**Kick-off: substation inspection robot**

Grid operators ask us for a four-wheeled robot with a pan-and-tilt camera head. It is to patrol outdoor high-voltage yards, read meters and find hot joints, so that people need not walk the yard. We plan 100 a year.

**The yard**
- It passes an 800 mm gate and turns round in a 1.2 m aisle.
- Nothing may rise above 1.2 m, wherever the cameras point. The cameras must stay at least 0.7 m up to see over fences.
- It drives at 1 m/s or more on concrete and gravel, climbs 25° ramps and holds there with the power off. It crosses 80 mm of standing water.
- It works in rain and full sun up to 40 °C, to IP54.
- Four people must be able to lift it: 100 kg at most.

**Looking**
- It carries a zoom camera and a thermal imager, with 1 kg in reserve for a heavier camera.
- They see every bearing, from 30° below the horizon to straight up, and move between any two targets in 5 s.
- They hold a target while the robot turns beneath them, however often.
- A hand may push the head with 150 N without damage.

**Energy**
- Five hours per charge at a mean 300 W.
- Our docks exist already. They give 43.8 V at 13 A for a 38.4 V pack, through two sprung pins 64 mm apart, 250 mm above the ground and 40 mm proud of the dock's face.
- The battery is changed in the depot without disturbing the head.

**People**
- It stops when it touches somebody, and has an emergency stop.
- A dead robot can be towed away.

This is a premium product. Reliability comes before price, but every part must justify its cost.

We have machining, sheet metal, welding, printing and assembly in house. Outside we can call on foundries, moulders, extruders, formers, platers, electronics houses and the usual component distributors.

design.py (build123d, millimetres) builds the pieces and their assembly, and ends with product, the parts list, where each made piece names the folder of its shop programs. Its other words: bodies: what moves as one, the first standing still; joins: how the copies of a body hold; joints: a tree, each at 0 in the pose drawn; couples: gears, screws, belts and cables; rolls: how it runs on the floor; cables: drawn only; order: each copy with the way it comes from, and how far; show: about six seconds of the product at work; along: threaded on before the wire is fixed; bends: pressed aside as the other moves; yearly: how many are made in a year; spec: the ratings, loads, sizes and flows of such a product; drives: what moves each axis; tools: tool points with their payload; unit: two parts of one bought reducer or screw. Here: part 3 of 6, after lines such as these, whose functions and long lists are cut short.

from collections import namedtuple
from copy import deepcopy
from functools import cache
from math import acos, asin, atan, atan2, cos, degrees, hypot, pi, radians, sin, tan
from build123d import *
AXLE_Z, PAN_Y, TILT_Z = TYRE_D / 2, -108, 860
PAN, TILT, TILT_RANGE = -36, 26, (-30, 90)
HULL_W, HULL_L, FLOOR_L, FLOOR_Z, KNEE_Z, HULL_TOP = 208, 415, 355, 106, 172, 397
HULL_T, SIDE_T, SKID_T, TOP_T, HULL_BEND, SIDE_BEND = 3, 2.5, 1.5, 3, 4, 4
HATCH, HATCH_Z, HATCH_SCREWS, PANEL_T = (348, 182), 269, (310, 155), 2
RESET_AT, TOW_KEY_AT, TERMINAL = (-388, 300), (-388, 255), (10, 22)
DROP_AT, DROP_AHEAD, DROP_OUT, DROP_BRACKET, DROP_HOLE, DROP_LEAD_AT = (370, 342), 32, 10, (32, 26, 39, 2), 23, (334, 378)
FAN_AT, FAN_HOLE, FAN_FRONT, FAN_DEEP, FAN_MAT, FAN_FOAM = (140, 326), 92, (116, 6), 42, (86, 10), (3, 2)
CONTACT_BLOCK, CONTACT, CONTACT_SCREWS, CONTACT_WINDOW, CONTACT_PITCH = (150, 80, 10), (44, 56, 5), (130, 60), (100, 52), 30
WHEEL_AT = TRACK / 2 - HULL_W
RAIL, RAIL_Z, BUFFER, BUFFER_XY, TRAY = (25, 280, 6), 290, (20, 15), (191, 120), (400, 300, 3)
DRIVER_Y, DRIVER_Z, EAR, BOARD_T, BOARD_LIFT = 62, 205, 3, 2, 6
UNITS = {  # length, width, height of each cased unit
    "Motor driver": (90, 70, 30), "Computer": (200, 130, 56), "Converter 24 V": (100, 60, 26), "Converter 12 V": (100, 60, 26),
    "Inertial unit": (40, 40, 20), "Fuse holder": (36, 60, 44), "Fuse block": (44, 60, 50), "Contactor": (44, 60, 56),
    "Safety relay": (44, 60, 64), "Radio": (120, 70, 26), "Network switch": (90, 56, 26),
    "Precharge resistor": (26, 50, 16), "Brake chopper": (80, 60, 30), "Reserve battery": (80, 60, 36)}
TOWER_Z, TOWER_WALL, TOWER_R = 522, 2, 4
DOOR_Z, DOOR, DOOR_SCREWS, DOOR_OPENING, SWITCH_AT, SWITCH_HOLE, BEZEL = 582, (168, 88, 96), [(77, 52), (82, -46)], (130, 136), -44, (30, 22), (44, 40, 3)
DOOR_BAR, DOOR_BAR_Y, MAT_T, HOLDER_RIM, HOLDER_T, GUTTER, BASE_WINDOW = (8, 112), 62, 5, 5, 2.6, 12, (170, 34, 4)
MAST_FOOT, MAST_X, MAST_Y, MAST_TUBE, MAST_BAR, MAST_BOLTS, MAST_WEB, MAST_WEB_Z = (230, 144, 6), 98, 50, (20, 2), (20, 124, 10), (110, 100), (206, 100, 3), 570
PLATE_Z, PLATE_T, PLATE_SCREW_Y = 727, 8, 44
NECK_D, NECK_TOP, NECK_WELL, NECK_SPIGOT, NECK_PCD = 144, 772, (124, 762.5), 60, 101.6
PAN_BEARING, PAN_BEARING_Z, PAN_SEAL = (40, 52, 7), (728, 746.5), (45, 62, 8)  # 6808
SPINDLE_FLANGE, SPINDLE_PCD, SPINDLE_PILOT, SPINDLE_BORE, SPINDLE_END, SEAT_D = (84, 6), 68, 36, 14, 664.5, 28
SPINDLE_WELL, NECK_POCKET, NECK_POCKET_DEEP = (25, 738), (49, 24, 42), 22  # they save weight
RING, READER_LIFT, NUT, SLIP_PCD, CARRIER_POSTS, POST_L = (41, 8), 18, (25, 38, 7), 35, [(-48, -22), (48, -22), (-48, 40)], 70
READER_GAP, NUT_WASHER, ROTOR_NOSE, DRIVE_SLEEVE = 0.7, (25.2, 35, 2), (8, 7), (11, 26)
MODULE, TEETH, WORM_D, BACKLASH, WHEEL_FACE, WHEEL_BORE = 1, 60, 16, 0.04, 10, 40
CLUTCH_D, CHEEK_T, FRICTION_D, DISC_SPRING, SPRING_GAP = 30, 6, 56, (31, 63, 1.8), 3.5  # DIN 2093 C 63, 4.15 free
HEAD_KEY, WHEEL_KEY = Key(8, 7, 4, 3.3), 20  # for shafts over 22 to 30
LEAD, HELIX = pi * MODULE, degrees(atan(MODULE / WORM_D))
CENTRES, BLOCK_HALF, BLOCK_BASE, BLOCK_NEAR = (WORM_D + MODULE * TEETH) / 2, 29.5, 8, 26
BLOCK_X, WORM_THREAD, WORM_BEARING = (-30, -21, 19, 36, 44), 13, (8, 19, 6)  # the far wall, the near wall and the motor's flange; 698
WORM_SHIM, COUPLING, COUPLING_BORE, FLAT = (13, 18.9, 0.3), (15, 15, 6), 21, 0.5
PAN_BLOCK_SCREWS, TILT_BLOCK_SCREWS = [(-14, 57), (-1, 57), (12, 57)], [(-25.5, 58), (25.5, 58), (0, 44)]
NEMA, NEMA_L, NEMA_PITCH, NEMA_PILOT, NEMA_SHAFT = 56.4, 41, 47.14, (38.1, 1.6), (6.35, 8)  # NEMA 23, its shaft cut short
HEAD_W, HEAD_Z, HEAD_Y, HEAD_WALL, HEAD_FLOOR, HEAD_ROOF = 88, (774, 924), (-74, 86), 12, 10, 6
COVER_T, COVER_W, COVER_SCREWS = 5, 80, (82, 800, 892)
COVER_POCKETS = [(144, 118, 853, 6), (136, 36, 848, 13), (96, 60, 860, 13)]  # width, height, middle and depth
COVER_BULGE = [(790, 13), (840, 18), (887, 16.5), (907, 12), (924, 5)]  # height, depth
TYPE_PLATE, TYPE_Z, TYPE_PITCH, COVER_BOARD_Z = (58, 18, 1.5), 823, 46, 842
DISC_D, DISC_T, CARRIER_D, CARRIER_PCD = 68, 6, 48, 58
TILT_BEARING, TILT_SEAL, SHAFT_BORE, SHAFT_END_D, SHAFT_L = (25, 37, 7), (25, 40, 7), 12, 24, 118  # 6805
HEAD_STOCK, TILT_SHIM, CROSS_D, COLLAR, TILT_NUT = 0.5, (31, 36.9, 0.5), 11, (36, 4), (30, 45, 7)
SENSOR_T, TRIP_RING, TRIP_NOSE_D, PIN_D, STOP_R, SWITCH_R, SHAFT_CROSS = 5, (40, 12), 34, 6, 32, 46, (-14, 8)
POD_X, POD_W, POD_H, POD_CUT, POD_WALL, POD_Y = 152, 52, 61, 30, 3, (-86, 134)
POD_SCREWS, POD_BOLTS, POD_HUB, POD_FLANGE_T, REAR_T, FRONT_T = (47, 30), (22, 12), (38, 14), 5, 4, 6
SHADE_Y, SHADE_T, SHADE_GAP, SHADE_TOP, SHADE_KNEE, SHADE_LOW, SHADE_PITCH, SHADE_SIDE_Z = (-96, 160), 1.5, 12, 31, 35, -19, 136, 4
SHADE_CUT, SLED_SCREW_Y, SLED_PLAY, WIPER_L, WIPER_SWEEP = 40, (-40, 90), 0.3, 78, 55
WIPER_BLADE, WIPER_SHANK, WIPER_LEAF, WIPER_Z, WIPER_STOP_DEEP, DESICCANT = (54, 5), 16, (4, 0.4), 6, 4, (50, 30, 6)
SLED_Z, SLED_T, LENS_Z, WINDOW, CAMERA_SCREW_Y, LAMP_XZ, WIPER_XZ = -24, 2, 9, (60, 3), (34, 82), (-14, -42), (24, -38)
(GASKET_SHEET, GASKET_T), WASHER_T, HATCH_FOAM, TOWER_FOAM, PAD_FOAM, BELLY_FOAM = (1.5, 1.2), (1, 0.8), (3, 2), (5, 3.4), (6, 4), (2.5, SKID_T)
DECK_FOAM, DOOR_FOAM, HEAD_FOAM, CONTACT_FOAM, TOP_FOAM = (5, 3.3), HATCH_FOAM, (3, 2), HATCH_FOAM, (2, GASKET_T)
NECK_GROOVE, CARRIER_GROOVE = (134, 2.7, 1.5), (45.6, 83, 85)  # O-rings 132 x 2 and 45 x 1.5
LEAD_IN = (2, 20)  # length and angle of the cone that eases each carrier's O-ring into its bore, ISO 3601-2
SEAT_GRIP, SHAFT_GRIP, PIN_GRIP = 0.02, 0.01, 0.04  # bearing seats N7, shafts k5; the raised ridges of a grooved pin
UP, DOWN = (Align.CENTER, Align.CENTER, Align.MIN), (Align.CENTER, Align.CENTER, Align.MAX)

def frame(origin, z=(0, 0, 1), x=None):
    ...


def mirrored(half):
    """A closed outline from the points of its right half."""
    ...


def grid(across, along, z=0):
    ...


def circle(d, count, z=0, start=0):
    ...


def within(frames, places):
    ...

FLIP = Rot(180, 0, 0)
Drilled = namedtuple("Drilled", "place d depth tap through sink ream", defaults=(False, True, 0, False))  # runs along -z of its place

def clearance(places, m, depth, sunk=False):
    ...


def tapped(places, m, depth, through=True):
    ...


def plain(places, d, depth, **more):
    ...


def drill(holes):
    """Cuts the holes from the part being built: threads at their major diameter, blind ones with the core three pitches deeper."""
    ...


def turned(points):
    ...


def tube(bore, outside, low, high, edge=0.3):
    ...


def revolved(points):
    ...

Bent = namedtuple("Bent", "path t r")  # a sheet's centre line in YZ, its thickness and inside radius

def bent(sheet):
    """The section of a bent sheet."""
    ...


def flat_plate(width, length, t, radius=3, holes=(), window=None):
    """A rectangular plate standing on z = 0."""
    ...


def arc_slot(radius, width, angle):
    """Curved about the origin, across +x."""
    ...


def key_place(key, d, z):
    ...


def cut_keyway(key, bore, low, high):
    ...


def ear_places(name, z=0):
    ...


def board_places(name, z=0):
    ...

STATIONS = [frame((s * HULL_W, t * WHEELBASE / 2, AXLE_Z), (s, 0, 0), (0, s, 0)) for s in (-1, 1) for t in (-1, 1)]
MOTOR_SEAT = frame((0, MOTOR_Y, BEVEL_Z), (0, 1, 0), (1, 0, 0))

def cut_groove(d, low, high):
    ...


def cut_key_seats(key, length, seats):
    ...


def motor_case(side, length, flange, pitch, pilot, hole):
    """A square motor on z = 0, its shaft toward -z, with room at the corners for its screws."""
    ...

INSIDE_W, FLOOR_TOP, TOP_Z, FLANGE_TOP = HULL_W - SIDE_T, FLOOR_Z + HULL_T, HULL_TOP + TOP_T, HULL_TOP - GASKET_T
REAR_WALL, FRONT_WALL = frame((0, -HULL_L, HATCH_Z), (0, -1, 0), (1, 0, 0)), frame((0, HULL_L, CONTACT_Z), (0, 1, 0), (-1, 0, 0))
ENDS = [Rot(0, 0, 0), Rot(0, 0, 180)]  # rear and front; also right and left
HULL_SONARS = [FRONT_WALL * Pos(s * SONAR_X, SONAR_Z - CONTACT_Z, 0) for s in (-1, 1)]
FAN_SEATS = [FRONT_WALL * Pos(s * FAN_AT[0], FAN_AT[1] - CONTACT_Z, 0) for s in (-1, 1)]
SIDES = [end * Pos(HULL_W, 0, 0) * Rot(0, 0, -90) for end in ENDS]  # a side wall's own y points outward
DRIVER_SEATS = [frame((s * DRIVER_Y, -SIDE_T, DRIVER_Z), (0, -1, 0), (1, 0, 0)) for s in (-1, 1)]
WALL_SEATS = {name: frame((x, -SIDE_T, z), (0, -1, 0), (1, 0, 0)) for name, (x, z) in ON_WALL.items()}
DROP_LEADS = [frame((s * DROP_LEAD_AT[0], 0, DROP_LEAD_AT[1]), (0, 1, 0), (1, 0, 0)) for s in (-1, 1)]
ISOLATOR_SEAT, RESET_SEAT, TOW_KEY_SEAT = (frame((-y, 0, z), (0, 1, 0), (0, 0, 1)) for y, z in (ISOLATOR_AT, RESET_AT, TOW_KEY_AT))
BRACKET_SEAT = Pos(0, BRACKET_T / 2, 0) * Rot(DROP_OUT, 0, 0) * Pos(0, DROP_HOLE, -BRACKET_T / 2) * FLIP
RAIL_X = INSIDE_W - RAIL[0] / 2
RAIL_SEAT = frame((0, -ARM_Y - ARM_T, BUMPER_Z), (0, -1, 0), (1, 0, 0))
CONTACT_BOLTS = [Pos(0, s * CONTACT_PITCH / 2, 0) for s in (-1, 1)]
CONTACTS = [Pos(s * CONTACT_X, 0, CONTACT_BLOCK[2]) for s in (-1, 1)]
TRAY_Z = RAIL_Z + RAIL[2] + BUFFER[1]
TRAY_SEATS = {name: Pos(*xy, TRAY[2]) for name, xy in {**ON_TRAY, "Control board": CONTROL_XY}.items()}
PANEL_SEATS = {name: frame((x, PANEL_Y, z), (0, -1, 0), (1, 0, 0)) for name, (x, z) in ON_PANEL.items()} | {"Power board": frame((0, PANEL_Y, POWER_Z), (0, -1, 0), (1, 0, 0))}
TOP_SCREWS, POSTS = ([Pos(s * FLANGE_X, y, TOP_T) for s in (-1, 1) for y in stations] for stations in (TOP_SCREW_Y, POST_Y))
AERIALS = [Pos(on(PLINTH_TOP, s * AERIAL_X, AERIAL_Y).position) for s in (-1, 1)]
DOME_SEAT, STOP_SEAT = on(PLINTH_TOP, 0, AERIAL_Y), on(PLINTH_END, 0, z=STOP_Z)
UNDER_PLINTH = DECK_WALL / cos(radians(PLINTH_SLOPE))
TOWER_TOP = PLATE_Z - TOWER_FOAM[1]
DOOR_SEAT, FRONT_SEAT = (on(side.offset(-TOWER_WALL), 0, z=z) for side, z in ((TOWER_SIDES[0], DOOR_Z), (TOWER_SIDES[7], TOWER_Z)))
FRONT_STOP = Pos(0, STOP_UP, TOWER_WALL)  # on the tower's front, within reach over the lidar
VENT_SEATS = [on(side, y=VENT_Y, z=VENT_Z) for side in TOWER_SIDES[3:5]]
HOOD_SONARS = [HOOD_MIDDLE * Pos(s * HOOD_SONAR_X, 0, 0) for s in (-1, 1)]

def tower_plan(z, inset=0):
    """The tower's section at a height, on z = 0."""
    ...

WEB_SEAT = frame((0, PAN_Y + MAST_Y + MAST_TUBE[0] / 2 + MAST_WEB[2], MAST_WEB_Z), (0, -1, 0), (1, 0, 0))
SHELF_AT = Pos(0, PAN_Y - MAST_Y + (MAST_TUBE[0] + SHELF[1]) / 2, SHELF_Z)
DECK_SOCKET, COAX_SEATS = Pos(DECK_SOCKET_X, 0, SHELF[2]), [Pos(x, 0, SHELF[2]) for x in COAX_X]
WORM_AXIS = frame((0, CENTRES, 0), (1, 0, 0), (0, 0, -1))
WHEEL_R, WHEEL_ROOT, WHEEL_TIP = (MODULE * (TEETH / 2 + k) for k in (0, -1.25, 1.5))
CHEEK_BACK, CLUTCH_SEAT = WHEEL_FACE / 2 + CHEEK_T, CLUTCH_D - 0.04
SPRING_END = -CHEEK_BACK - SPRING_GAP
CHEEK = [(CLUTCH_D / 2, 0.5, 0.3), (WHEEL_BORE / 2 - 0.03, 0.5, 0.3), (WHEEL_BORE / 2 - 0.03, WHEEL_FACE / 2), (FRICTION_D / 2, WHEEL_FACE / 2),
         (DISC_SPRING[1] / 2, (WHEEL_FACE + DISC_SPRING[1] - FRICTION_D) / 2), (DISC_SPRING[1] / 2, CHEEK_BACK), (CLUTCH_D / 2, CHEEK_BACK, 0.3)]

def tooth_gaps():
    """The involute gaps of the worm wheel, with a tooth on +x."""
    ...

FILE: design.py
@cache
def make_worm_wheel():
    # a throated wheel, hobbed to its worm, so that they touch along lines; the flanks are drawn as helices
    twist = degrees(WHEEL_FACE * tan(radians(HELIX)) / WHEEL_R)
    with BuildSketch(Plane.XY.offset(-WHEEL_FACE / 2)) as teeth:
        Circle(WHEEL_TIP)
        add(tooth_gaps(), mode=Mode.SUBTRACT)
    with BuildPart() as wheel:
        add(Solid.extrude_linear_with_rotation(teeth.sketch.face().rotate(Axis.Z, -twist / 2), (0, 0, 0), (0, 0, WHEEL_FACE), twist))
        Torus(CENTRES, WORM_D / 2 - MODULE, rotation=(0, 0, 180 / TEETH), mode=Mode.SUBTRACT)
        r, half = WHEEL_BORE / 2, WHEEL_FACE / 2
        revolve(turned([(0, -half), (r + 0.5, -half), (r, 0.5 - half), (r, half - 0.5), (r + 0.5, half), (0, half)]), Axis.Z, mode=Mode.SUBTRACT)
    return wheel.part


@cache
def make_clutch_cheek():
    """Two are keyed to the shaft; their spigots centre the wheel, and the disc spring pinches it between their faces."""
    with BuildPart() as cheek:
        revolve(turned(CHEEK), Axis.Z)
        cut_keyway(HEAD_KEY, CLUTCH_D, 0, CHEEK_BACK)
    return cheek.part


WORM_TIP, WORM_ROOT, WORM_NECK = WORM_D / 2 + MODULE, WORM_D / 2 - 1.25 * MODULE, 6.5
WORM_GAP = LEAD / 2 - 2.5 * MODULE * tan(radians(20))  # width of the thread's floor
FAR_X, NEAR_X, WORM_SEAT = BLOCK_X[1] - WORM_BEARING[2], BLOCK_X[2], (WORM_BEARING[0] + SHAFT_GRIP / 2) / 2
SHIM_X = NEAR_X + WORM_BEARING[2]
CLIP_X = SHIM_X + WORM_SHIM[2]
BLOCK_GROOVE, COUPLING_X = (20, CLIP_X - 0.1, CLIP_X + 1), CLIP_X + 1.5  # DIN 472, 19 x 1
WORM_END, COUPLING_SET = COUPLING_X + COUPLING[2] - 0.3, [Pos(0, 0, z) * frame((COUPLING[0] / 2, 0, 0), (1, 0, 0)) for z in (2.5, COUPLING[1] - 2.5)]
COUPLING_HOLES = tapped(COUPLING_SET, 3, 5)
WORM = [(0, FAR_X), (WORM_SEAT, FAR_X, 0.4), (WORM_SEAT, BLOCK_X[1]), (5.5, BLOCK_X[1]), (5.5, BLOCK_X[1] + 1), (WORM_NECK, BLOCK_X[1] + 1), (WORM_NECK, -WORM_THREAD), (WORM_TIP, -WORM_THREAD),
        (WORM_TIP, WORM_THREAD), (WORM_NECK, WORM_THREAD), (WORM_NECK, NEAR_X - 1), (5.5, NEAR_X - 1), (5.5, NEAR_X), (WORM_SEAT, NEAR_X), (WORM_SEAT, WORM_END, 0.4), (0, WORM_END)]
WORM_PHASE = LEAD / 4  # where the thread's gap crosses +x


def cut_flat(d, low, high):
    with Locations((d / 2 - FLAT, 0, low)):
        Box(d, d, high - low, align=(Align.MIN, Align.CENTER, Align.MIN), mode=Mode.SUBTRACT)


@cache
def make_worm():
    wide = WORM_GAP / 2 + (WORM_TIP + 0.2 - WORM_ROOT) * tan(radians(20))
    with BuildPart() as turn:
        sweep(turned([(WORM_ROOT, -WORM_GAP / 2), (WORM_TIP + 0.2, -wide), (WORM_TIP + 0.2, wide), (WORM_ROOT, WORM_GAP / 2)]), Edge.make_helix(LEAD, LEAD, WORM_D / 2), is_frenet=True)
    with BuildPart() as worm:
        revolve(turned(WORM), Axis.Z)
        for k in range(-5, 5):
            add(Pos(0, 0, WORM_PHASE + k * LEAD) * turn.part, mode=Mode.SUBTRACT)
        cut_flat(WORM_BEARING[0], COUPLING_X, WORM_END)
    return worm.part


@cache
def make_worm_coupling():
    """An Oldham coupling: it takes up the motor's run-out and passes no thrust; its two hubs and disc are drawn as one"""
    (d, length, hub), motor = COUPLING, NEMA_SHAFT[0] / 2
    with BuildPart() as coupling:
        revolve(turned([(0, hub), (WORM_SEAT + 0.01, hub), (WORM_SEAT + 0.01, 0), (d / 2, 0, 0.3), (d / 2, hub), (d / 2 - 0.5, hub), (d / 2 - 0.5, length - hub), (d / 2, length - hub), (d / 2, length, 0.3),
                        (motor, length), (motor, length - hub), (0, length - hub)]), Axis.Z)
        drill(COUPLING_HOLES)
    return coupling.part


BLOCK_FACE = WORM_AXIS * Pos(0, 0, BLOCK_X[-1])
MOTOR_BOLTS = within([BLOCK_FACE], grid(NEMA_PITCH, NEMA_PITCH))
PAN_BLOCK_BOLTS, TILT_BLOCK_BOLTS = ([Pos(x, y, BLOCK_HALF) for x, y in screws] for screws in (PAN_BLOCK_SCREWS, TILT_BLOCK_SCREWS))
# M5 screws in 6 mm holes, here or in the head's wall: the block slides 0.5 either way to set the mesh
BLOCK_HOLES = (plain(PAN_BLOCK_BOLTS, 6, BLOCK_BASE) + tapped(TILT_BLOCK_BOLTS[:2], 5, 9, False) + tapped(TILT_BLOCK_BOLTS[2:], 5, BLOCK_BASE) + tapped(MOTOR_BOLTS[::2], 5, 9) + tapped(MOTOR_BOLTS[1::2], 5, 9, False)
               + plain([Pos(COUPLING_X + p.position.Z, CENTRES, -BLOCK_HALF) * FLIP for p in COUPLING_SET], 4.2, BLOCK_HALF - 8))  # the last let a key reach the coupling
BLOCK_BORES = [(NEMA_PILOT[0], BLOCK_X[-1] - NEMA_PILOT[1] - 0.4), (COUPLING_BORE, CLIP_X + 3), (WORM_BEARING[1], FAR_X), (15, BLOCK_X[0])]  # diameter, and the x that it reaches; the bearings slide in


def block_plan():
    far, *_, flange, face = BLOCK_X
    with BuildSketch(mode=Mode.PRIVATE) as plan:
        Polygon((far, BLOCK_NEAR), (flange, BLOCK_NEAR), (flange, CENTRES - BLOCK_HALF), (face, CENTRES - BLOCK_HALF), (face, CENTRES + BLOCK_HALF), (far, CENTRES + BLOCK_HALF), align=None)
        fillet(plan.vertices().sort_by_distance((flange, BLOCK_NEAR))[0], 11)
    return plan.sketch


@cache
def make_worm_block():
    _, gap_from, gap_to, _, face = BLOCK_X
    with BuildPart() as block:
        extrude(block_plan(), BLOCK_HALF, both=True)
        with Locations(((gap_from + gap_to) / 2, CENTRES, BLOCK_HALF - BLOCK_BASE)):
            Box(gap_to - gap_from, 3 * BLOCK_HALF, 2 * BLOCK_HALF, align=DOWN, mode=Mode.SUBTRACT)
        d, low, high = BLOCK_GROOVE
        drill([Drilled(BLOCK_FACE, bore, face - x) for bore, x in BLOCK_BORES] + [Drilled(WORM_AXIS * Pos(0, 0, high), d, high - low)] + BLOCK_HOLES)
    return block.part


@cache
def make_stepper():
    with BuildPart() as motor:
        add(motor_case(NEMA, NEMA_L, 5, NEMA_PITCH, NEMA_PILOT, 5.1))
        revolve(turned([(0, -2), (10, -2), (10, -1), (3.25, -1), (3.25, 7), (15.1, 7), (15.1, 31), (0, 31)]), Axis.Z, mode=Mode.SUBTRACT)
    return motor.part


@cache
def make_stepper_rotor():
    d, length = NEMA_SHAFT
    with BuildPart() as rotor:
        revolve(turned([(0, -length), (d / 2, -length, 0.4), (d / 2, 7.1), (15, 7.1), (15, 30.9), (0, 30.9)]), Axis.Z)
        cut_flat(d, -length, -2)
    return rotor.part


READER_SCREWS = [Pos(33, s * 13, 0) for s in (-1, 1)]


@cache
def make_reader():
    """The encoder's read head on its foot; the ring turns about z."""
    with BuildPart() as reader:
        with BuildSketch(Plane.XZ):
            nose = RING[0] / 2 + READER_GAP
            Polygon((26, 0), (40, 0), (40, READER_LIFT + 7.5), (nose, READER_LIFT + 7.5), (nose, READER_LIFT + 0.5), (26, READER_LIFT + 0.5), align=None)
        extrude(amount=8, both=True)
        with Locations((33, 0, 0)):
            Box(14, 34, 4, align=UP)
        drill(clearance(within(READER_SCREWS, [Pos(0, 0, 4)]), 3, 4))
    return reader.part


# ======== Pan axis: about z, heights above the floor ========
PLATE_TOP, PAN_STAGE = PLATE_Z + PLATE_T, Pos(0, 0, PLATE_Z - BLOCK_HALF)
PAN_RING_Z = PLATE_Z - BLOCK_HALF + SPRING_END - RING[1]
PLATE_SCREWS = grid(2 * MAST_X, 2 * PLATE_SCREW_Y, PLATE_TOP)
PLATE_HOLES = (tapped(circle(NECK_PCD, 4, PLATE_TOP, 45), 6, PLATE_T) + tapped([Pos(x, y, PLATE_TOP) for x, y in PAN_BLOCK_SCREWS], 5, PLATE_T)
               + tapped([Pos(x, y, PLATE_TOP) for x, y in CARRIER_POSTS], 4, PLATE_T))


def make_pan_plate():
    """The tower's lid, which carries the whole head."""
    with BuildPart() as plate:
        extrude(Pos(0, -PAN_Y, PLATE_Z) * tower_plan(TOWER_TOP), PLATE_T, dir=(0, 0, 1))
        drill(plain([Pos(0, 0, PLATE_TOP)], NECK_SPIGOT + 0.2, PLATE_T) + clearance(PLATE_SCREWS, 6, PLATE_T) + PLATE_HOLES)
    return plate.part


PAN_SEAT, PAN_UPPER = (PAN_BEARING[1] - SEAT_GRIP) / 2, PAN_BEARING_Z[1] + PAN_BEARING[2]
NECK = [(PAN_SEAT, PLATE_Z, 0.5), (NECK_SPIGOT / 2, PLATE_Z, 0.5), (NECK_SPIGOT / 2, PLATE_TOP), (NECK_D / 2, PLATE_TOP, 0.5), (NECK_D / 2, NECK_TOP, 1), (NECK_WELL[0] / 2, NECK_TOP, 0.5), (NECK_WELL[0] / 2, NECK_WELL[1]),
        (PAN_SEAL[1] / 2, NECK_WELL[1], 0.8), (PAN_SEAL[1] / 2, NECK_WELL[1] - PAN_SEAL[2]), (PAN_SEAT, NECK_WELL[1] - PAN_SEAL[2], 0.5), (PAN_SEAT, PAN_BEARING_Z[1]), (PAN_SEAT - 2, PAN_BEARING_Z[1]),
        (PAN_SEAT - 2, PAN_BEARING_Z[0] + PAN_BEARING[2]), (PAN_SEAT, PAN_BEARING_Z[0] + PAN_BEARING[2])]
NECK_HOLES = clearance(circle(NECK_PCD, 4, NECK_WELL[1], 45), 6, NECK_WELL[1] - PLATE_TOP) + plain([frame((0, NECK_D / 2, NECK_WELL[1] + 2.5), (0, 1, 0))], 4, 11)  # the last drains the well


def make_neck():
    with BuildPart() as neck:
        revolve(turned(NECK), Axis.Z)
        mean, wide, deep = NECK_GROOVE
        revolve(turned([p[:2] for p in tube(mean - wide, mean + wide, PLATE_TOP, PLATE_TOP + deep)]), Axis.Z, mode=Mode.SUBTRACT)
        with BuildSketch(Plane.XY.offset(PLATE_TOP)):
            with PolarLocations(0, 4):
                add(arc_slot(*NECK_POCKET))
        extrude(amount=NECK_POCKET_DEEP, mode=Mode.SUBTRACT)
        drill(NECK_HOLES)
    return neck.part


SPINDLE_SEAT, FLANGE_Z, NUT_D, NUT_PITCH = PAN_BEARING[0] + SHAFT_GRIP, HEAD_Z[0] - SPINDLE_FLANGE[1], NUT[0], 1.5
SPINDLE_STEP, WELL_CONE = PAN_RING_Z + RING[1] + 0.7, (SPINDLE_WELL[0] - SPINDLE_BORE) / 2 * tan(radians(20))  # the ring stays clear of the step, so that the nut sets the spring
SPINDLE_RELIEF = (22.6, PAN_RING_Z - 2.5, PAN_RING_Z + 0.5)
SPINDLE = [(SPINDLE_BORE / 2, SPINDLE_END), (NUT_D / 2, SPINDLE_END, 1), (NUT_D / 2, SPINDLE_RELIEF[2]), (SEAT_D / 2 - 0.01, SPINDLE_RELIEF[2], 0.5), (SEAT_D / 2 - 0.01, SPINDLE_STEP),
           (CLUTCH_SEAT / 2, SPINDLE_STEP, 0.3), (CLUTCH_SEAT / 2, PAN_BEARING_Z[0] + 0.5), (SPINDLE_SEAT / 2, PAN_BEARING_Z[0] + 0.5, 0.5),
           (SPINDLE_SEAT / 2, PAN_UPPER), (PAN_SEAL[0] / 2, PAN_UPPER, 0.8), (PAN_SEAL[0] / 2, FLANGE_Z), (SPINDLE_FLANGE[0] / 2, FLANGE_Z, 0.5), (SPINDLE_FLANGE[0] / 2, HEAD_Z[0], 0.5),
           (SPINDLE_PILOT / 2 - 0.02, HEAD_Z[0]), (SPINDLE_PILOT / 2 - 0.02, HEAD_Z[0] + 4, 0.5),
           (SPINDLE_WELL[0] / 2, HEAD_Z[0] + 4), (SPINDLE_WELL[0] / 2, SPINDLE_WELL[1]), (SPINDLE_BORE / 2, SPINDLE_WELL[1] - WELL_CONE)]
SPINDLE_KEY = (CLUTCH_D, PAN_STAGE.position.Z)
SPINDLE_HOLES = clearance(circle(SPINDLE_PCD, 4, HEAD_Z[0], 45), 5, SPINDLE_FLANGE[1])
PAN_SPACER = tube(CLUTCH_D + 0.2, 43, PAN_STAGE.position.Z + CHEEK_BACK, PAN_BEARING_Z[0])
BEARING_SPACER = tube(PAN_BEARING[0] + 0.2, 44, PAN_BEARING_Z[0] + PAN_BEARING[2], PAN_BEARING_Z[1])  # as long as the neck's land: the nut's force passes through it, not through the balls


def make_spindle():
    with BuildPart() as spindle:
        revolve(turned(SPINDLE), Axis.Z)
        cut_groove(*SPINDLE_RELIEF)
        cut_key_seats(HEAD_KEY, WHEEL_KEY, [key_place(HEAD_KEY, *SPINDLE_KEY)])
        drill(SPINDLE_HOLES)
    return spindle.part


def make_pan_spacer():
    return revolved(PAN_SPACER)


def make_bearing_spacer():
    return revolved(BEARING_SPACER)


CARRIER_T, CARRIER_Z, PAN_READER = 4, PLATE_Z - POST_L, Rot(0, 0, -90)
SLIP_PLATE_HOLES = tapped(circle(SLIP_PCD, 3, 0, 90), 4, CARRIER_T) + tapped(within([PAN_READER], READER_SCREWS), 3, CARRIER_T)


def make_slip_ring_plate():
    with BuildPart() as plate:
        with BuildSketch() as outline:
            Polygon((-56, -46), (56, -46), (56, -14), (20, 26), (-40, 48), (-56, 48), align=None)
            fillet(outline.vertices(), 5)
            Circle(9, mode=Mode.SUBTRACT)
        extrude(amount=-CARRIER_T)
        drill(SLIP_PLATE_HOLES + clearance([Pos(x, y, 0) for x, y in CARRIER_POSTS], 4, CARRIER_T))
    return plate.part


def make_slip_ring():
    with BuildPart() as case:
        revolve(turned([(0, -38), (11, -38, 1), (11, -2.5), (22, -2.5), (22, 0), (4.1, 0), (4.1, -32), (0, -32)]), Axis.Z)
        drill(clearance(circle(SLIP_PCD, 3, 0, 90), 4, 2.5))
    return case.part


def make_slip_ring_rotor():
    d, nose = ROTOR_NOSE
    return revolved([(0, -31.9), (d / 2, -31.9), (d / 2, nose, 0.5), (0, nose)])


def make_drive_sleeve():
    """Soft silicone, stretched over the slip ring's rotor and plugged into the spindle: it turns the rotor and lets it float."""
    (d, length), bore, collar = DRIVE_SLEEVE, ROTOR_NOSE[0] / 2 - 0.1, SPINDLE_BORE / 2 + 0.15
    return revolved([(bore, 1), (d / 2, 1), (d / 2, length - 7), (collar, length - 5), (collar, length, 1), (bore, length)])


# ======== Head: about the pan axis, looking along +y ========
HEAD_IN = HEAD_W - HEAD_WALL
TILT_ENDS = [frame((0, 0, TILT_Z), (s, 0, 0), (0, 0, 1)) for s in (1, -1)]  # z runs out along the tilt axis, x up
TILT_STAGE = frame((BLOCK_HALF - HEAD_IN, 0, TILT_Z), (-1, 0, 0), (0, 1, 0))
SENSOR_SEAT = frame((HEAD_IN, 0, TILT_Z), (-1, 0, 0), (0, 0, 1))
SENSOR_BOLTS = [Pos(-30, s * 42, 0) for s in (-1, 1)]
COVER_SEATS = [frame((0, HEAD_Y[0], 0), (0, -1, 0), (1, 0, 0)), frame((0, HEAD_Y[1], 0), (0, 1, 0), (-1, 0, 0))]
COVER_BOLTS = [Pos(s * COVER_SCREWS[0], z, 0) for s in (-1, 1) for z in COVER_SCREWS[1:]]
STAGE_SCREWS = [TILT_STAGE * p * Pos(0, 0, HEAD_WALL) for p in TILT_BLOCK_BOLTS]  # the tilt mesh is set from outside
HEAD_HOLES = (tapped(within(COVER_SEATS, COVER_BOLTS), 4, 10, False) + tapped(within(TILT_ENDS, circle(CARRIER_PCD, 4, HEAD_W, 45)), 3, 7.5, False)
              + tapped(within(circle(SPINDLE_PCD, 4, HEAD_Z[0], 45), [FLIP]), 5, HEAD_FLOOR) + plain(STAGE_SCREWS, 6, HEAD_WALL)
              + clearance(within([SENSOR_SEAT * Pos(0, 0, -HEAD_WALL)], within(SENSOR_BOLTS, [FLIP])), 4, HEAD_WALL, True))


def head_section(stock=HEAD_STOCK):
    """The extruded frame, in XZ, with stock on both sides."""
    low, high = HEAD_Z
    with BuildSketch(Plane.XZ, mode=Mode.PRIVATE) as section:
        with Locations((0, (low + high) / 2)):
            RectangleRounded(2 * (HEAD_W + stock), high - low, 7)
        with Locations((0, (low + HEAD_FLOOR + high - HEAD_ROOF) / 2)):
            RectangleRounded(2 * HEAD_IN, high - low - HEAD_FLOOR - HEAD_ROOF, 2, mode=Mode.SUBTRACT)
    return section.sketch


CARRIER_MOUTH = [(0, HEAD_W - LEAD_IN[0]), (CARRIER_D / 2, HEAD_W - LEAD_IN[0]), (CARRIER_D / 2 + LEAD_IN[0] * tan(radians(LEAD_IN[1])), HEAD_W), (0, HEAD_W)]


def make_head_frame():
    with BuildPart() as head:
        extrude(Pos(0, HEAD_Y[1], 0) * head_section(), HEAD_Y[1] - HEAD_Y[0])
        for end in TILT_ENDS:
            split(bisect_by=Plane(end).offset(HEAD_W), keep=Keep.BOTTOM)  # faced for the carriers
        drill(plain(within(TILT_ENDS, [Pos(0, 0, HEAD_W)]), CARRIER_D, HEAD_WALL) + plain([Pos(0, 0, HEAD_Z[0]) * FLIP], SPINDLE_PILOT, HEAD_FLOOR) + HEAD_HOLES)
        add([end * revolved(CARRIER_MOUTH) for end in TILT_ENDS], mode=Mode.SUBTRACT)
    return head.part


def cover_outline():
    with BuildSketch(mode=Mode.PRIVATE) as outline:
        with Locations((0, sum(HEAD_Z) / 2)):
            RectangleRounded(2 * HEAD_W, HEAD_Z[1] - HEAD_Z[0], 7)
    return outline.sketch


COVER_DEEP = max(d for _, d in COVER_BULGE)
TYPE_BOLTS = [Pos(s * TYPE_PITCH / 2, 0, 0) for s in (-1, 1)]
TYPE_SEAT, COVER_BOARD = Pos(0, TYPE_Z, COVER_DEEP - 1.5), Pos(0, COVER_BOARD_Z, COVER_POCKETS[0][3]) * Rot(0, 180, 0)
COVER_HOLES = (clearance(within(COVER_BOLTS, [Pos(0, 0, COVER_T)]), 4, COVER_T) + tapped(within([TYPE_SEAT], TYPE_BOLTS), 3, 6, False)
               + tapped(within([COVER_BOARD], board_places("Axis board")), 3, 5.5, False))


def cover_bulge():
    """In XY: height above the floor, and depth."""
    with BuildSketch(mode=Mode.PRIVATE) as section:
        with BuildLine():
            ThreePointArc(*COVER_BULGE[:3])
            ThreePointArc(*COVER_BULGE[2:])
            Polyline(COVER_BULGE[-1], (HEAD_Z[1], 0), (COVER_BULGE[0][0], 0), COVER_BULGE[0])
        make_face()
    return section.sketch


@cache
def make_head_cover():
    """Stands on z = 0; its y is the height above the floor."""
    with BuildPart() as bulge:
        extrude(Plane.YZ * cover_bulge(), COVER_W, both=True)
        with Locations(*COVER_BOLTS):
            Cylinder(7, 2 * COVER_DEEP, align=UP, mode=Mode.SUBTRACT)  # room for the screws' heads
    with BuildPart() as cover:
        extrude(cover_outline(), COVER_T)
        add(bulge.part)
        with BuildSketch(Plane(TYPE_SEAT)):
            RectangleRounded(TYPE_PLATE[0] + 1, TYPE_PLATE[1] + 1, 4.5)
        extrude(amount=3, mode=Mode.SUBTRACT)
        for wide, high, middle, deep in COVER_POCKETS:
            with BuildSketch():
                with Locations((0, middle)):
                    RectangleRounded(wide, high, 10)
            extrude(amount=deep, mode=Mode.SUBTRACT)
        drill(COVER_HOLES)
    return cover.part


@cache
def make_head_gasket():
    """Bonded on the frame's whole end face; a spacer at each screw stops the cover."""
    with BuildPart() as gasket:
        with BuildSketch():
            add(Plane.XZ.to_local_coords(head_section(0)))
            with Locations(*COVER_BOLTS):
                Circle(3, mode=Mode.SUBTRACT)
        extrude(amount=HEAD_FOAM[0])
    return gasket.part


@cache
def make_type_plate():
    return flat_plate(*TYPE_PLATE, 4, clearance(within(TYPE_BOLTS, [Pos(0, 0, TYPE_PLATE[2])]), 3, TYPE_PLATE[2]))


DISC_OUT, TILT_BEARING_Z, TILT_SEAT = HEAD_W + DISC_T, HEAD_IN + 1, TILT_BEARING[1] / 2
TILT_SHOULDER = TILT_BEARING_Z - TILT_SHIM[2]  # each outer ring stands against a shim in its carrier: the two are picked to centre the wheel on its worm and to leave 0.05 of end play
CARRIER = [(TILT_SEAT, HEAD_IN - 1, 0.4), (CARRIER_D / 2 - 0.02, HEAD_IN - 1, 0.5), (CARRIER_D / 2 - 0.02, HEAD_W), (DISC_D / 2, HEAD_W, 0.3), (DISC_D / 2, DISC_OUT, 0.5), (TILT_SEAL[1] / 2, DISC_OUT, 0.6),
           (TILT_SEAL[1] / 2, DISC_OUT - TILT_SEAL[2]), (16.5, DISC_OUT - TILT_SEAL[2]), (16.5, TILT_BEARING_Z + TILT_BEARING[2]), (TILT_SEAT, TILT_BEARING_Z + TILT_BEARING[2])]
CARRIER_HOLES = clearance(circle(CARRIER_PCD, 4, DISC_OUT, 45), 3, DISC_T, True)


@cache
def make_tilt_carrier():
    with BuildPart() as carrier:
        revolve(turned(CARRIER), Axis.Z)
        cut_groove(*CARRIER_GROOVE)
        drill(CARRIER_HOLES)
    return carrier.part


TRIP_X = HEAD_IN - SENSOR_T - TRIP_RING[1] / 2 + 2
TRIP_NOSE = TRIP_X - (HEAD_IN - SENSOR_T - READER_LIFT)  # the encoder's ring is pushed up to it
TRIP = [(SEAT_D / 2, -TRIP_RING[1] / 2, 0.5), (TRIP_RING[0] / 2, -TRIP_RING[1] / 2, 0.5), (TRIP_RING[0] / 2, TRIP_RING[1] / 2, 0.5), (TRIP_NOSE_D / 2, TRIP_RING[1] / 2), (TRIP_NOSE_D / 2, TRIP_NOSE, 0.5), (SEAT_D / 2, TRIP_NOSE, 0.5)]
TRIP_PIN, TRIP_SET = frame((TRIP_RING[0] / 2, 0, 0), (1, 0, 0)), frame((0, TRIP_RING[0] / 2, 0), (0, 1, 0))
TRIP_HOLES = plain([TRIP_PIN], PIN_D, 7.5, ream=True) + tapped([TRIP_SET], 5, 7.5)

SWING = (TILT_RANGE[1] - TILT_RANGE[0]) / 2
TRIP_SEAT = Rot(SWING - TILT_RANGE[1], 0, 0) * frame((TRIP_X, 0, 0), (-1, 0, 0), (0, 0, 1))
TRIP_POCKET = frame((0, 0, 0), (-1, 0, 0), (0, 0, 1)).inverse() * TRIP_SEAT * TRIP_SET * Pos(0, 0, (SEAT_D - TRIP_RING[0]) / 2)
POD_IN, SHAFT_SEAT = POD_X - POD_W, TILT_BEARING[0] + SHAFT_GRIP
POD_FLANGE_Z, POD_HUB_Z = POD_IN - POD_FLANGE_T, POD_IN + POD_HUB[1]
TILT_WHEEL_Z = HEAD_IN - BLOCK_HALF
COLLAR_Z, TILT_NUT_Z = TILT_WHEEL_Z + CHEEK_BACK, TILT_WHEEL_Z + SPRING_END - TILT_NUT[2]  # the collar puts the wheel on its worm's centre plane
SHAFT_THREAD = (TILT_NUT_Z - 3, TILT_NUT_Z + TILT_NUT[2] + 2)  # M30 x 1.5
SHAFT_END = [(SEAT_D / 2 - 0.01, TILT_SHOULDER, 0.5), (SHAFT_SEAT / 2, TILT_SHOULDER), (SHAFT_SEAT / 2, POD_FLANGE_Z, 0.2), (SHAFT_END_D / 2 - 0.01, POD_FLANGE_Z), (SHAFT_END_D / 2 - 0.01, SHAFT_L, 0.6), (SHAFT_BORE / 2, SHAFT_L)]
SHAFT = [*[(r, -z, *edge) for r, z, *edge in SHAFT_END[::-1]], (SEAT_D / 2 - 0.01, SHAFT_THREAD[0] - 1), (CLUTCH_SEAT / 2, SHAFT_THREAD[0]), (CLUTCH_SEAT / 2, COLLAR_Z), (COLLAR[0] / 2, COLLAR_Z, 0.3),
         (COLLAR[0] / 2, COLLAR_Z + COLLAR[1], 0.5), (SEAT_D / 2 - 0.01, COLLAR_Z + COLLAR[1]), *SHAFT_END]
SHAFT_GROOVE = (22.9, POD_HUB_Z, POD_HUB_Z + 1.3)  # DIN 471, 24 x 1.2
SHAFT_KEY, POD_KEY, POD_KEY_Z = (CLUTCH_D, TILT_WHEEL_Z), 18, (POD_FLANGE_Z + POD_HUB_Z) / 2
SHAFT_HOLES = plain([frame((0, -SEAT_D / 2, z), (0, -1, 0)) for z in SHAFT_CROSS], CROSS_D, 13, sink=CROSS_D + 5)  # the pods' leads go in here with their plugs on
SHAFT_HOLES += plain([TRIP_POCKET], 5.2, 3.5, through=False)  # the trip ring's screw stands in it as a pin


def make_tilt_shaft():
    with BuildPart() as shaft:
        revolve(turned(SHAFT), Axis.Z)
        for s in (-1, 1):
            cut_groove(SHAFT_GROOVE[0], s * SHAFT_GROOVE[1], s * SHAFT_GROOVE[2])
        cut_key_seats(HEAD_KEY, WHEEL_KEY, [key_place(HEAD_KEY, *SHAFT_KEY)])
        cut_key_seats(HEAD_KEY, POD_KEY, [key_place(HEAD_KEY, SHAFT_END_D, s * POD_KEY_Z) for s in (-1, 1)])
        drill(SHAFT_HOLES)
    return shaft.part


STOP_PINS = [Rot(0, 0, s * (SWING + 3 + degrees(asin(PIN_D / STOP_R)))) * Pos(STOP_R, 0, SENSOR_T) for s in (-1, 1)]
LIMITS = [Rot(0, 0, s * SWING) * Pos(SWITCH_R, s * (8.5 + PIN_D / 2), SENSOR_T) * Rot(0, 0, 90 + s * 90) for s in (-1, 1)]
LIMIT_BOLTS, TILT_READER = [Pos(s * 4.75, -2, 0) for s in (-1, 1)], Pos(0, 0, SENSOR_T) * Rot(0, 0, 180)
SENSOR_HOLES = (plain(STOP_PINS, PIN_D, SENSOR_T, ream=True) + tapped(within(LIMITS, LIMIT_BOLTS), 2, SENSOR_T) + tapped(within([TILT_READER], READER_SCREWS), 3, SENSOR_T)
                + tapped(within(SENSOR_BOLTS, [Pos(0, 0, SENSOR_T)]), 4, SENSOR_T))


def make_trip_ring():
    with BuildPart() as ring:
        revolve(turned(TRIP), Axis.Z)
        drill(TRIP_HOLES)
    return ring.part


def make_sensor_plate():
    with BuildPart() as plate:
        with BuildSketch():
            with Locations((-5, 0)):
                RectangleRounded(80, 122, 6)
            Circle(25, mode=Mode.SUBTRACT)
        extrude(amount=SENSOR_T)
        drill(SENSOR_HOLES)
    return plate.part


@cache
def make_limit_switch():
    with BuildPart() as switch:
        Box(20, 10, 6.4, align=UP)
        add(make_limit_lever(), mode=Mode.SUBTRACT)
        drill(clearance(within(LIMIT_BOLTS, [Pos(0, 0, 6.4)]), 2, 6.4))
    return switch.part


@cache
def make_limit_lever():
    with BuildPart() as lever:
        with BuildSketch(Plane.XY.offset(4)):
            Polygon((-8.3, 1), (-8, 1), (-8, 5), (4, 9.2), (3.9, 9.5), (-8.3, 5.2), align=None)
        extrude(amount=1.8, both=True)
    return lever.part


# ======== Pods: about the tilt axis, looking along +y ========
POD_FLANGE = [(SHAFT_END_D / 2, POD_FLANGE_Z), (DISC_D / 2 - 1, POD_FLANGE_Z, 0.5), (DISC_D / 2 - 1, POD_IN, 0.3), (POD_HUB[0] / 2 - 0.05, POD_IN), (POD_HUB[0] / 2 - 0.05, POD_HUB_Z, 0.8), (SHAFT_END_D / 2, POD_HUB_Z, 0.3)]
POD_FLANGE_HOLES = tapped(grid(2 * POD_BOLTS[1], 2 * POD_BOLTS[0], POD_IN), 5, POD_FLANGE_T)


@cache
def make_pod_flange():
    with BuildPart() as flange:
        revolve(turned(POD_FLANGE), Axis.Z)
        cut_keyway(HEAD_KEY, SHAFT_END_D, POD_FLANGE_Z, POD_HUB_Z)
        drill(POD_FLANGE_HOLES)
    return flange.part


def pod_outline(inset=0):
    cut = POD_CUT - inset * (2 - 2**0.5)
    w, h = POD_W - inset, POD_H - inset
    return mirrored([(w - cut, -h), (w, cut - h), (w, h - cut), (w - cut, h)])


def pod_section():
    """The extruded tube in XY, with four screw bosses, a slot for the sled and a rib under the roof."""
    (x0, low), (wall, _), _, (_, high) = pod_outline(POD_WALL)[:4]
    boss = POD_SCREWS[0] - 5
    knee, slot = high - (boss - x0), SLED_Z + SLED_T + 0.4
    room = [(x0, low), (boss, -knee), (boss, SLED_Z), (wall, SLED_Z), (wall, slot), (wall - 4, slot), (wall - 4, slot + 2), (wall, slot + 2), (wall, -SLED_Z), (boss, -SLED_Z), (boss, knee), (x0, high), (6, high), (5, high - 3)]
    with BuildSketch(mode=Mode.PRIVATE) as section:
        Polygon(*pod_outline(), align=None)
        fillet(section.vertices(), 2)
        Polygon(*mirrored(room), align=None, mode=Mode.SUBTRACT)
    return section.sketch


POD_ENDS = [frame((0, POD_Y[0], 0), (0, -1, 0), (1, 0, 0)), frame((0, POD_Y[1], 0), (0, 1, 0), (-1, 0, 0))]
POD_END_BOLTS = grid(2 * POD_SCREWS[0], 2 * POD_SCREWS[1])
SHADE_MID = sum(SHADE_Y) / 2


def pod_wall(side):
    return frame((side * POD_W, 0, 0), (side, 0, 0), (0, 0, 1))


def shade_seats(side):
    stations = [SHADE_MID + s * SHADE_PITCH / 2 for s in (-1, 1)]
    return [Pos(0, y, POD_H) for y in stations] + [frame((side * POD_W, y, SHADE_SIDE_Z), (side, 0, 0)) for y in stations]


def sled_seats(side):
    return [frame((side * POD_W, y, SLED_Z + SLED_T / 2), (side, 0, 0)) for y in SLED_SCREW_Y]


def pod_holes(side):
    bolts = grid(2 * POD_BOLTS[1], 2 * POD_BOLTS[0])
    return (tapped(within(POD_ENDS, POD_END_BOLTS), 3, 9, False) + tapped(shade_seats(side)[:2], 3, 2 * POD_WALL) + tapped(shade_seats(side)[2:], 3, POD_WALL) + tapped(sled_seats(side), 3, 4.5, False)
            + clearance(within([pod_wall(-side)], bolts), 5, POD_WALL) + plain(within([pod_wall(side)], bolts), 10, POD_WALL))  # the last let the screws and their driver through


def pod(side):
    with BuildPart() as body:
        extrude(POD_ENDS[0] * pod_section(), POD_Y[0] - POD_Y[1])
        drill(plain([pod_wall(-side)], POD_HUB[0], POD_WALL) + pod_holes(side))
    return body.part


def make_right_pod():
    return pod(1)


def make_left_pod():
    return pod(-1)


def pod_plate(t, holes=(), window=False):
    with BuildPart() as plate:
        with BuildSketch() as outline:
            Polygon(*pod_outline(), align=None)
            fillet(outline.vertices(), 2)
            if window:
                Polygon(*mirrored([(20, 4 - POD_H), (POD_SCREWS[0] - 5, -35), (POD_SCREWS[0] - 5, -24), (POD_W - 5, -20), (POD_W - 5, 20), (POD_SCREWS[0] - 5, 24), (POD_SCREWS[0] - 5, 35), (20, POD_H - 4)]), align=None, mode=Mode.SUBTRACT)
        extrude(amount=t)
        drill([*plate_holes(t), *holes])
    return plate.part


def plate_holes(t):
    return clearance(within(POD_END_BOLTS, [Pos(0, 0, t)]), 3, t)


@cache
def make_pod_cover():
    return pod_plate(REAR_T)


@cache
def make_pod_gasket():
    return pod_plate(GASKET_SHEET, window=True)


WINDOW_AT, LAMP_AT, WIPER_AT = Pos(0, LENS_Z, FRONT_T), Pos(*LAMP_XZ, FRONT_T), Pos(*WIPER_XZ, FRONT_T)
WINDOW_SEAT = plain([WINDOW_AT], WINDOW[0] + 0.4, WINDOW[1], through=False)
WIPER_STOPS = [WIPER_AT * Rot(0, 0, angle) * Pos(s * 3.6, 11, 0) for angle, s in ((0, 1), (WIPER_SWEEP, -1))]
STOP_HOLES = plain(WIPER_STOPS, 3, WIPER_STOP_DEEP, through=False)
WINDOW_HOLE = plain([WINDOW_AT], WINDOW[0] - 8, FRONT_T)


def make_thermal_front():
    return pod_plate(FRONT_T, WINDOW_SEAT + WINDOW_HOLE)


def make_camera_front():
    return pod_plate(FRONT_T, WINDOW_SEAT + WINDOW_HOLE + plain([LAMP_AT], 16.3, FRONT_T) + plain([WIPER_AT], 10.3, FRONT_T) + STOP_HOLES)


SHADE_ROOF, SHADE_WALL = POD_H + SHADE_GAP + SHADE_T / 2, POD_W + SHADE_GAP + SHADE_T / 2
SHADE_FALL = (SHADE_ROOF - SHADE_KNEE) / (SHADE_WALL - SHADE_TOP)
SHADE = Bent([(-POD_W - 3, SHADE_ROOF - SHADE_FALL * (POD_W + 3 - SHADE_TOP)), (-SHADE_TOP, SHADE_ROOF), (SHADE_TOP, SHADE_ROOF), (SHADE_WALL, SHADE_KNEE), (SHADE_WALL, SHADE_LOW)], SHADE_T, 2)


def sun_shade(front):
    """Its long side lies at +y, and is cut back at the front end so that it sweeps no wider than the pod beneath it. Its edges are brushed round before bending."""
    half, fall = (SHADE_Y[1] - SHADE_Y[0]) / 2, Vector(0, SHADE_WALL - SHADE_TOP, SHADE_KNEE - SHADE_ROOF)
    nose, back = front * half, front * (half - SHADE_CUT)
    with BuildPart() as shade:
        extrude(bent(SHADE), half, both=True)
        with BuildSketch(Plane((0, SHADE_TOP, SHADE_ROOF), (1, 0, 0), Vector(1, 0, 0).cross(fall))):
            Polygon(*[(nose, 4), (nose, fall.length + 3), (back, fall.length + 3), (back, fall.length - 4)][::front], align=None)
        extrude(amount=3, both=True, mode=Mode.SUBTRACT)
        with Locations(((nose + back) / 2, SHADE_WALL, SHADE_KNEE)):
            Box(SHADE_CUT, 8, 2 * SHADE_KNEE, align=DOWN, mode=Mode.SUBTRACT)
        ends = [s * SHADE_PITCH / 2 for s in (-1, 1)]
        drill(clearance([Pos(x, 0, SHADE_ROOF + SHADE_T / 2) for x in ends] + [frame((x, SHADE_WALL + SHADE_T / 2, SHADE_SIDE_Z), (0, 1, 0)) for x in ends], 3, SHADE_T))
    return shade.part


def make_right_shade():
    return sun_shade(-1)


def make_left_shade():
    return sun_shade(1)


SLED_Y, CAMERA_TAPS = sum(POD_Y) / 2, tapped([Pos(0, y, 0) * FLIP for y in CAMERA_SCREW_Y], 4, 8)


@cache
def make_sled():
    return flat_plate(2 * (POD_W - POD_WALL - SLED_PLAY), POD_Y[1] - POD_Y[0] - 0.4, SLED_T, 2, clearance([Pos(0, y - SLED_Y, SLED_T) for y in CAMERA_SCREW_Y], 4, SLED_T) + plain([Pos(0, -20 - SLED_Y, SLED_T)], 24, SLED_T))


def camera(length, lens_d, lens_l):
    """A camera block on z = 0, its lens ending just behind the window."""
    high, nose = 2 * (LENS_Z - SLED_Z - SLED_T), POD_Y[1] - 2
    with BuildPart() as block:
        with Locations((0, nose - lens_l - length / 2, 0)):
            Box(56, length, high, align=UP)
        chamfer(block.edges().filter_by(Axis.Y), 3)
        with Locations(frame((0, nose, high / 2), (0, 1, 0))):
            Cylinder(lens_d / 2, lens_l, align=DOWN)
            Cone(lens_d / 4, lens_d / 2 - 3, 4, align=DOWN, mode=Mode.SUBTRACT)
        drill(CAMERA_TAPS)
    return block.part


def make_zoom_camera():
    return camera(110, 48, 14)


def make_thermal_camera():
    return camera(76, 52, 38)


def make_wiper_motor():
    return revolved([(0, -FRONT_T - 42), (8, -FRONT_T - 42), (8, -FRONT_T), (5, -FRONT_T), (5, WIPER_Z - 1), (2.05, WIPER_Z - 1), (2.05, -FRONT_T - 8), (0, -FRONT_T - 8)])


def make_wiper_shaft():
    with BuildPart() as shaft:
        revolve(turned([(0, -FRONT_T - 7.9), (2, -FRONT_T - 7.9), (2, WIPER_Z + 4), (0, WIPER_Z + 4)]), Axis.Z)
        cut_flat(4, WIPER_Z, WIPER_Z + 4)
    return shaft.part


def make_wiper_arm():
    with BuildPart() as arm:
        with BuildSketch(Plane.XY.offset(WIPER_Z)):
            Rectangle(WIPER_LEAF[0], WIPER_SHANK, align=(Align.CENTER, Align.MIN))
            Circle(4.5)
            Circle(1.98, mode=Mode.SUBTRACT)
            with Locations((3 - FLAT, 0)):
                Rectangle(2, 4)
        extrude(amount=4)
    return arm.part


BLADE_Y = WIPER_L - WIPER_BLADE[0] / 2


def make_wiper_spring():
    """The arm's leaf: formed 4 mm nearer the glass than it sits, it presses the blade's middle with 1.2 N."""
    with BuildPart() as leaf:
        with Locations((0, WIPER_SHANK / 2, WIPER_Z)):
            Box(WIPER_LEAF[0], BLADE_Y + 3 - WIPER_SHANK / 2, WIPER_LEAF[1], align=(Align.CENTER, Align.MIN, Align.MAX))
    return leaf.part


def make_wiper_blade():
    length, high = WIPER_BLADE
    with BuildPart() as blade:
        with BuildSketch(Plane.XZ.offset(-WIPER_L)):
            Polygon(*mirrored([(0.3, -0.05), (1.5, high)]), align=None)
        extrude(amount=length)
        with Locations((0, BLADE_Y, high)):
            Box(3, 6, WIPER_Z - WIPER_LEAF[1] - high, align=UP)  # rocks on the leaf
    return blade.part


# ======== Where each copy stands ========
def lifted(places, z):
    return within(places, [Pos(0, 0, z)])


def behind(places, z):
    """The same places, z behind their face and turned to point the other way."""
    return within(places, [Pos(0, 0, -z) * FLIP])


def squeezed(places, free, fitted):
    """A seal, drawn as cut, in the gap that is left for it."""
    return lifted(places, (fitted - free) / 2)


def sealed(seats, name, *more):
    """A round fitting on its rubber washer."""
    return {name + " seal": squeezed(seats, *WASHER_T), **{n: lifted(seats, WASHER_T[1]) for n in (name, *more)}}


def unit_screws(seat, seats):
    return [seat * seats[name] * p for name in seats if name in UNITS for p in ear_places(name, EAR)]


WHEELS, MOTORS = lifted(STATIONS, WHEEL_AT), within(STATIONS, [MOTOR_SEAT])
FLOOR, TRAY_AT, TOP_AT, BASE = Pos(0, 0, FLOOR_TOP), Pos(0, 0, TRAY_Z), Pos(0, 0, HULL_TOP), Pos(0, PAN_Y, 0)
BUMPERS, DRIVERS = within(ENDS, [RAIL_SEAT]), within(SIDES, DRIVER_SEATS)
HEAD = BASE * Rot(0, 0, PAN)
TILTED = HEAD * Pos(0, 0, TILT_Z) * Rot(TILT, 0, 0)
PODS = [TILTED * Pos(s * POD_X, 0, 0) for s in (1, -1)]  # the thermal imager is on the right, the zoom camera on the left
ARMS = [TILTED * Pos(0, 0, -TILT_Z) * end for end in TILT_ENDS]
CARRIERS, COVERS, SENSORS = within([HEAD], TILT_ENDS), lifted(within([HEAD], COVER_SEATS), HEAD_FOAM[1]), HEAD * SENSOR_SEAT
STAGES = [BASE * PAN_STAGE, HEAD * TILT_STAGE]
GEARS = [HEAD * PAN_STAGE, ARMS[1] * Pos(0, 0, TILT_WHEEL_Z)]
WORMS = [stage * WORM_AXIS * Rot(0, 0, TEETH * (angle - 90)) for stage, angle in zip(STAGES, (PAN, -90 - TILT))]
POD_FACES = lifted(within(PODS, POD_ENDS), GASKET_T)
FRONTS, SLEDS = POD_FACES[1::2], [at * Pos(-s * SLED_PLAY, 0, SLED_Z) for at, s in zip(PODS, (1, -1))]
SHADE_SEATS = [pod_at * p for pod_at, s in zip(PODS, (1, -1)) for p in shade_seats(s)]
POD_BOLT_AT = grid(2 * POD_BOLTS[1], 2 * POD_BOLTS[0])
BOARD_SEATS = [("Power board", PANEL_SEATS["Power board"]), ("Control board", TRAY_AT * TRAY_SEATS["Control board"]),
               ("Axis board", WEB_SEAT * Pos(0, 0, MAST_WEB[2])), ("Axis board", COVERS[0] * COVER_BOARD)]
BOARD_POSTS = [seat * p for name, seat in BOARD_SEATS for p in board_places(name)]
SONARS, POST_AT, ISOLATOR = HULL_SONARS + HOOD_SONARS, within([TOP_AT], POSTS), SIDES[0] * ISOLATOR_SEAT
BLOCK_AT, HATCH_AT = FRONT_WALL * Pos(0, 0, CONTACT_FOAM[1]), REAR_WALL * Pos(0, 0, HATCH_FOAM[1])
UNDER_FEET = [at * Pos(0, 0, -UNDER_PLINTH) * FLIP for at in AERIALS]
TRIP_AT = TILTED * TRIP_SEAT
SLIP_AT, WIPER = BASE * Pos(0, 0, CARRIER_Z), FRONTS[1] * WIPER_AT
CONTACT_AT, RESET, TOW_KEY = lifted(within([BLOCK_AT], CONTACTS), GASKET_T), SIDES[0] * RESET_SEAT, SIDES[0] * TOW_KEY_SEAT
CONTACT_BACKS, LUGS = behind(within(CONTACT_AT, CONTACT_BOLTS), GASKET_T + CONTACT_BLOCK[2]), within(behind(CONTACT_AT, TERMINAL[1]), ENDS[1:])
WALL_UNITS, SHELF_SOCKET, COAX = {name: side * seat for side, (name, seat) in zip(SIDES, WALL_SEATS.items())}, SHELF_AT * DECK_SOCKET, within([SHELF_AT], COAX_SEATS)
COUPLINGS, DOOR_AT = lifted(WORMS, COUPLING_X), DOOR_SEAT * Pos(0, 0, DOOR_FOAM[1])
SWITCH_SEAT, FANS, VENT_HOLDERS = DOOR_AT * Pos(0, SWITCH_AT, PANEL_T), lifted(FAN_SEATS, FAN_FOAM[1]), lifted(VENT_SEATS, -TOWER_WALL - 0.05 - MAT_T - HOLDER_T)
TILT_BEARINGS = lifted(CARRIERS, TILT_SHOULDER)
BRACKETS = within(SIDES, [Pos(s * DROP_AT[0], 0, DROP_AT[1]) * Rot(0, -s * DROP_AHEAD, 0) for s in (-1, 1)])
TRACK_SENSORS, WALL_GROMMETS = within(BRACKETS, [BRACKET_SEAT]), within(SIDES, DROP_LEADS)
STOPS = [STOP_SEAT, FRONT_SEAT * FRONT_STOP]  # rear and front

AT = {
    "Hull": [Pos()], "Right wall": SIDES[:1], "Left wall": SIDES[1:], "Tray rail": within(ENDS, [Pos(RAIL_X, 0, RAIL_Z)]), "Skid plate": [Pos(0, 0, FLOOR_Z - SKID_T)],
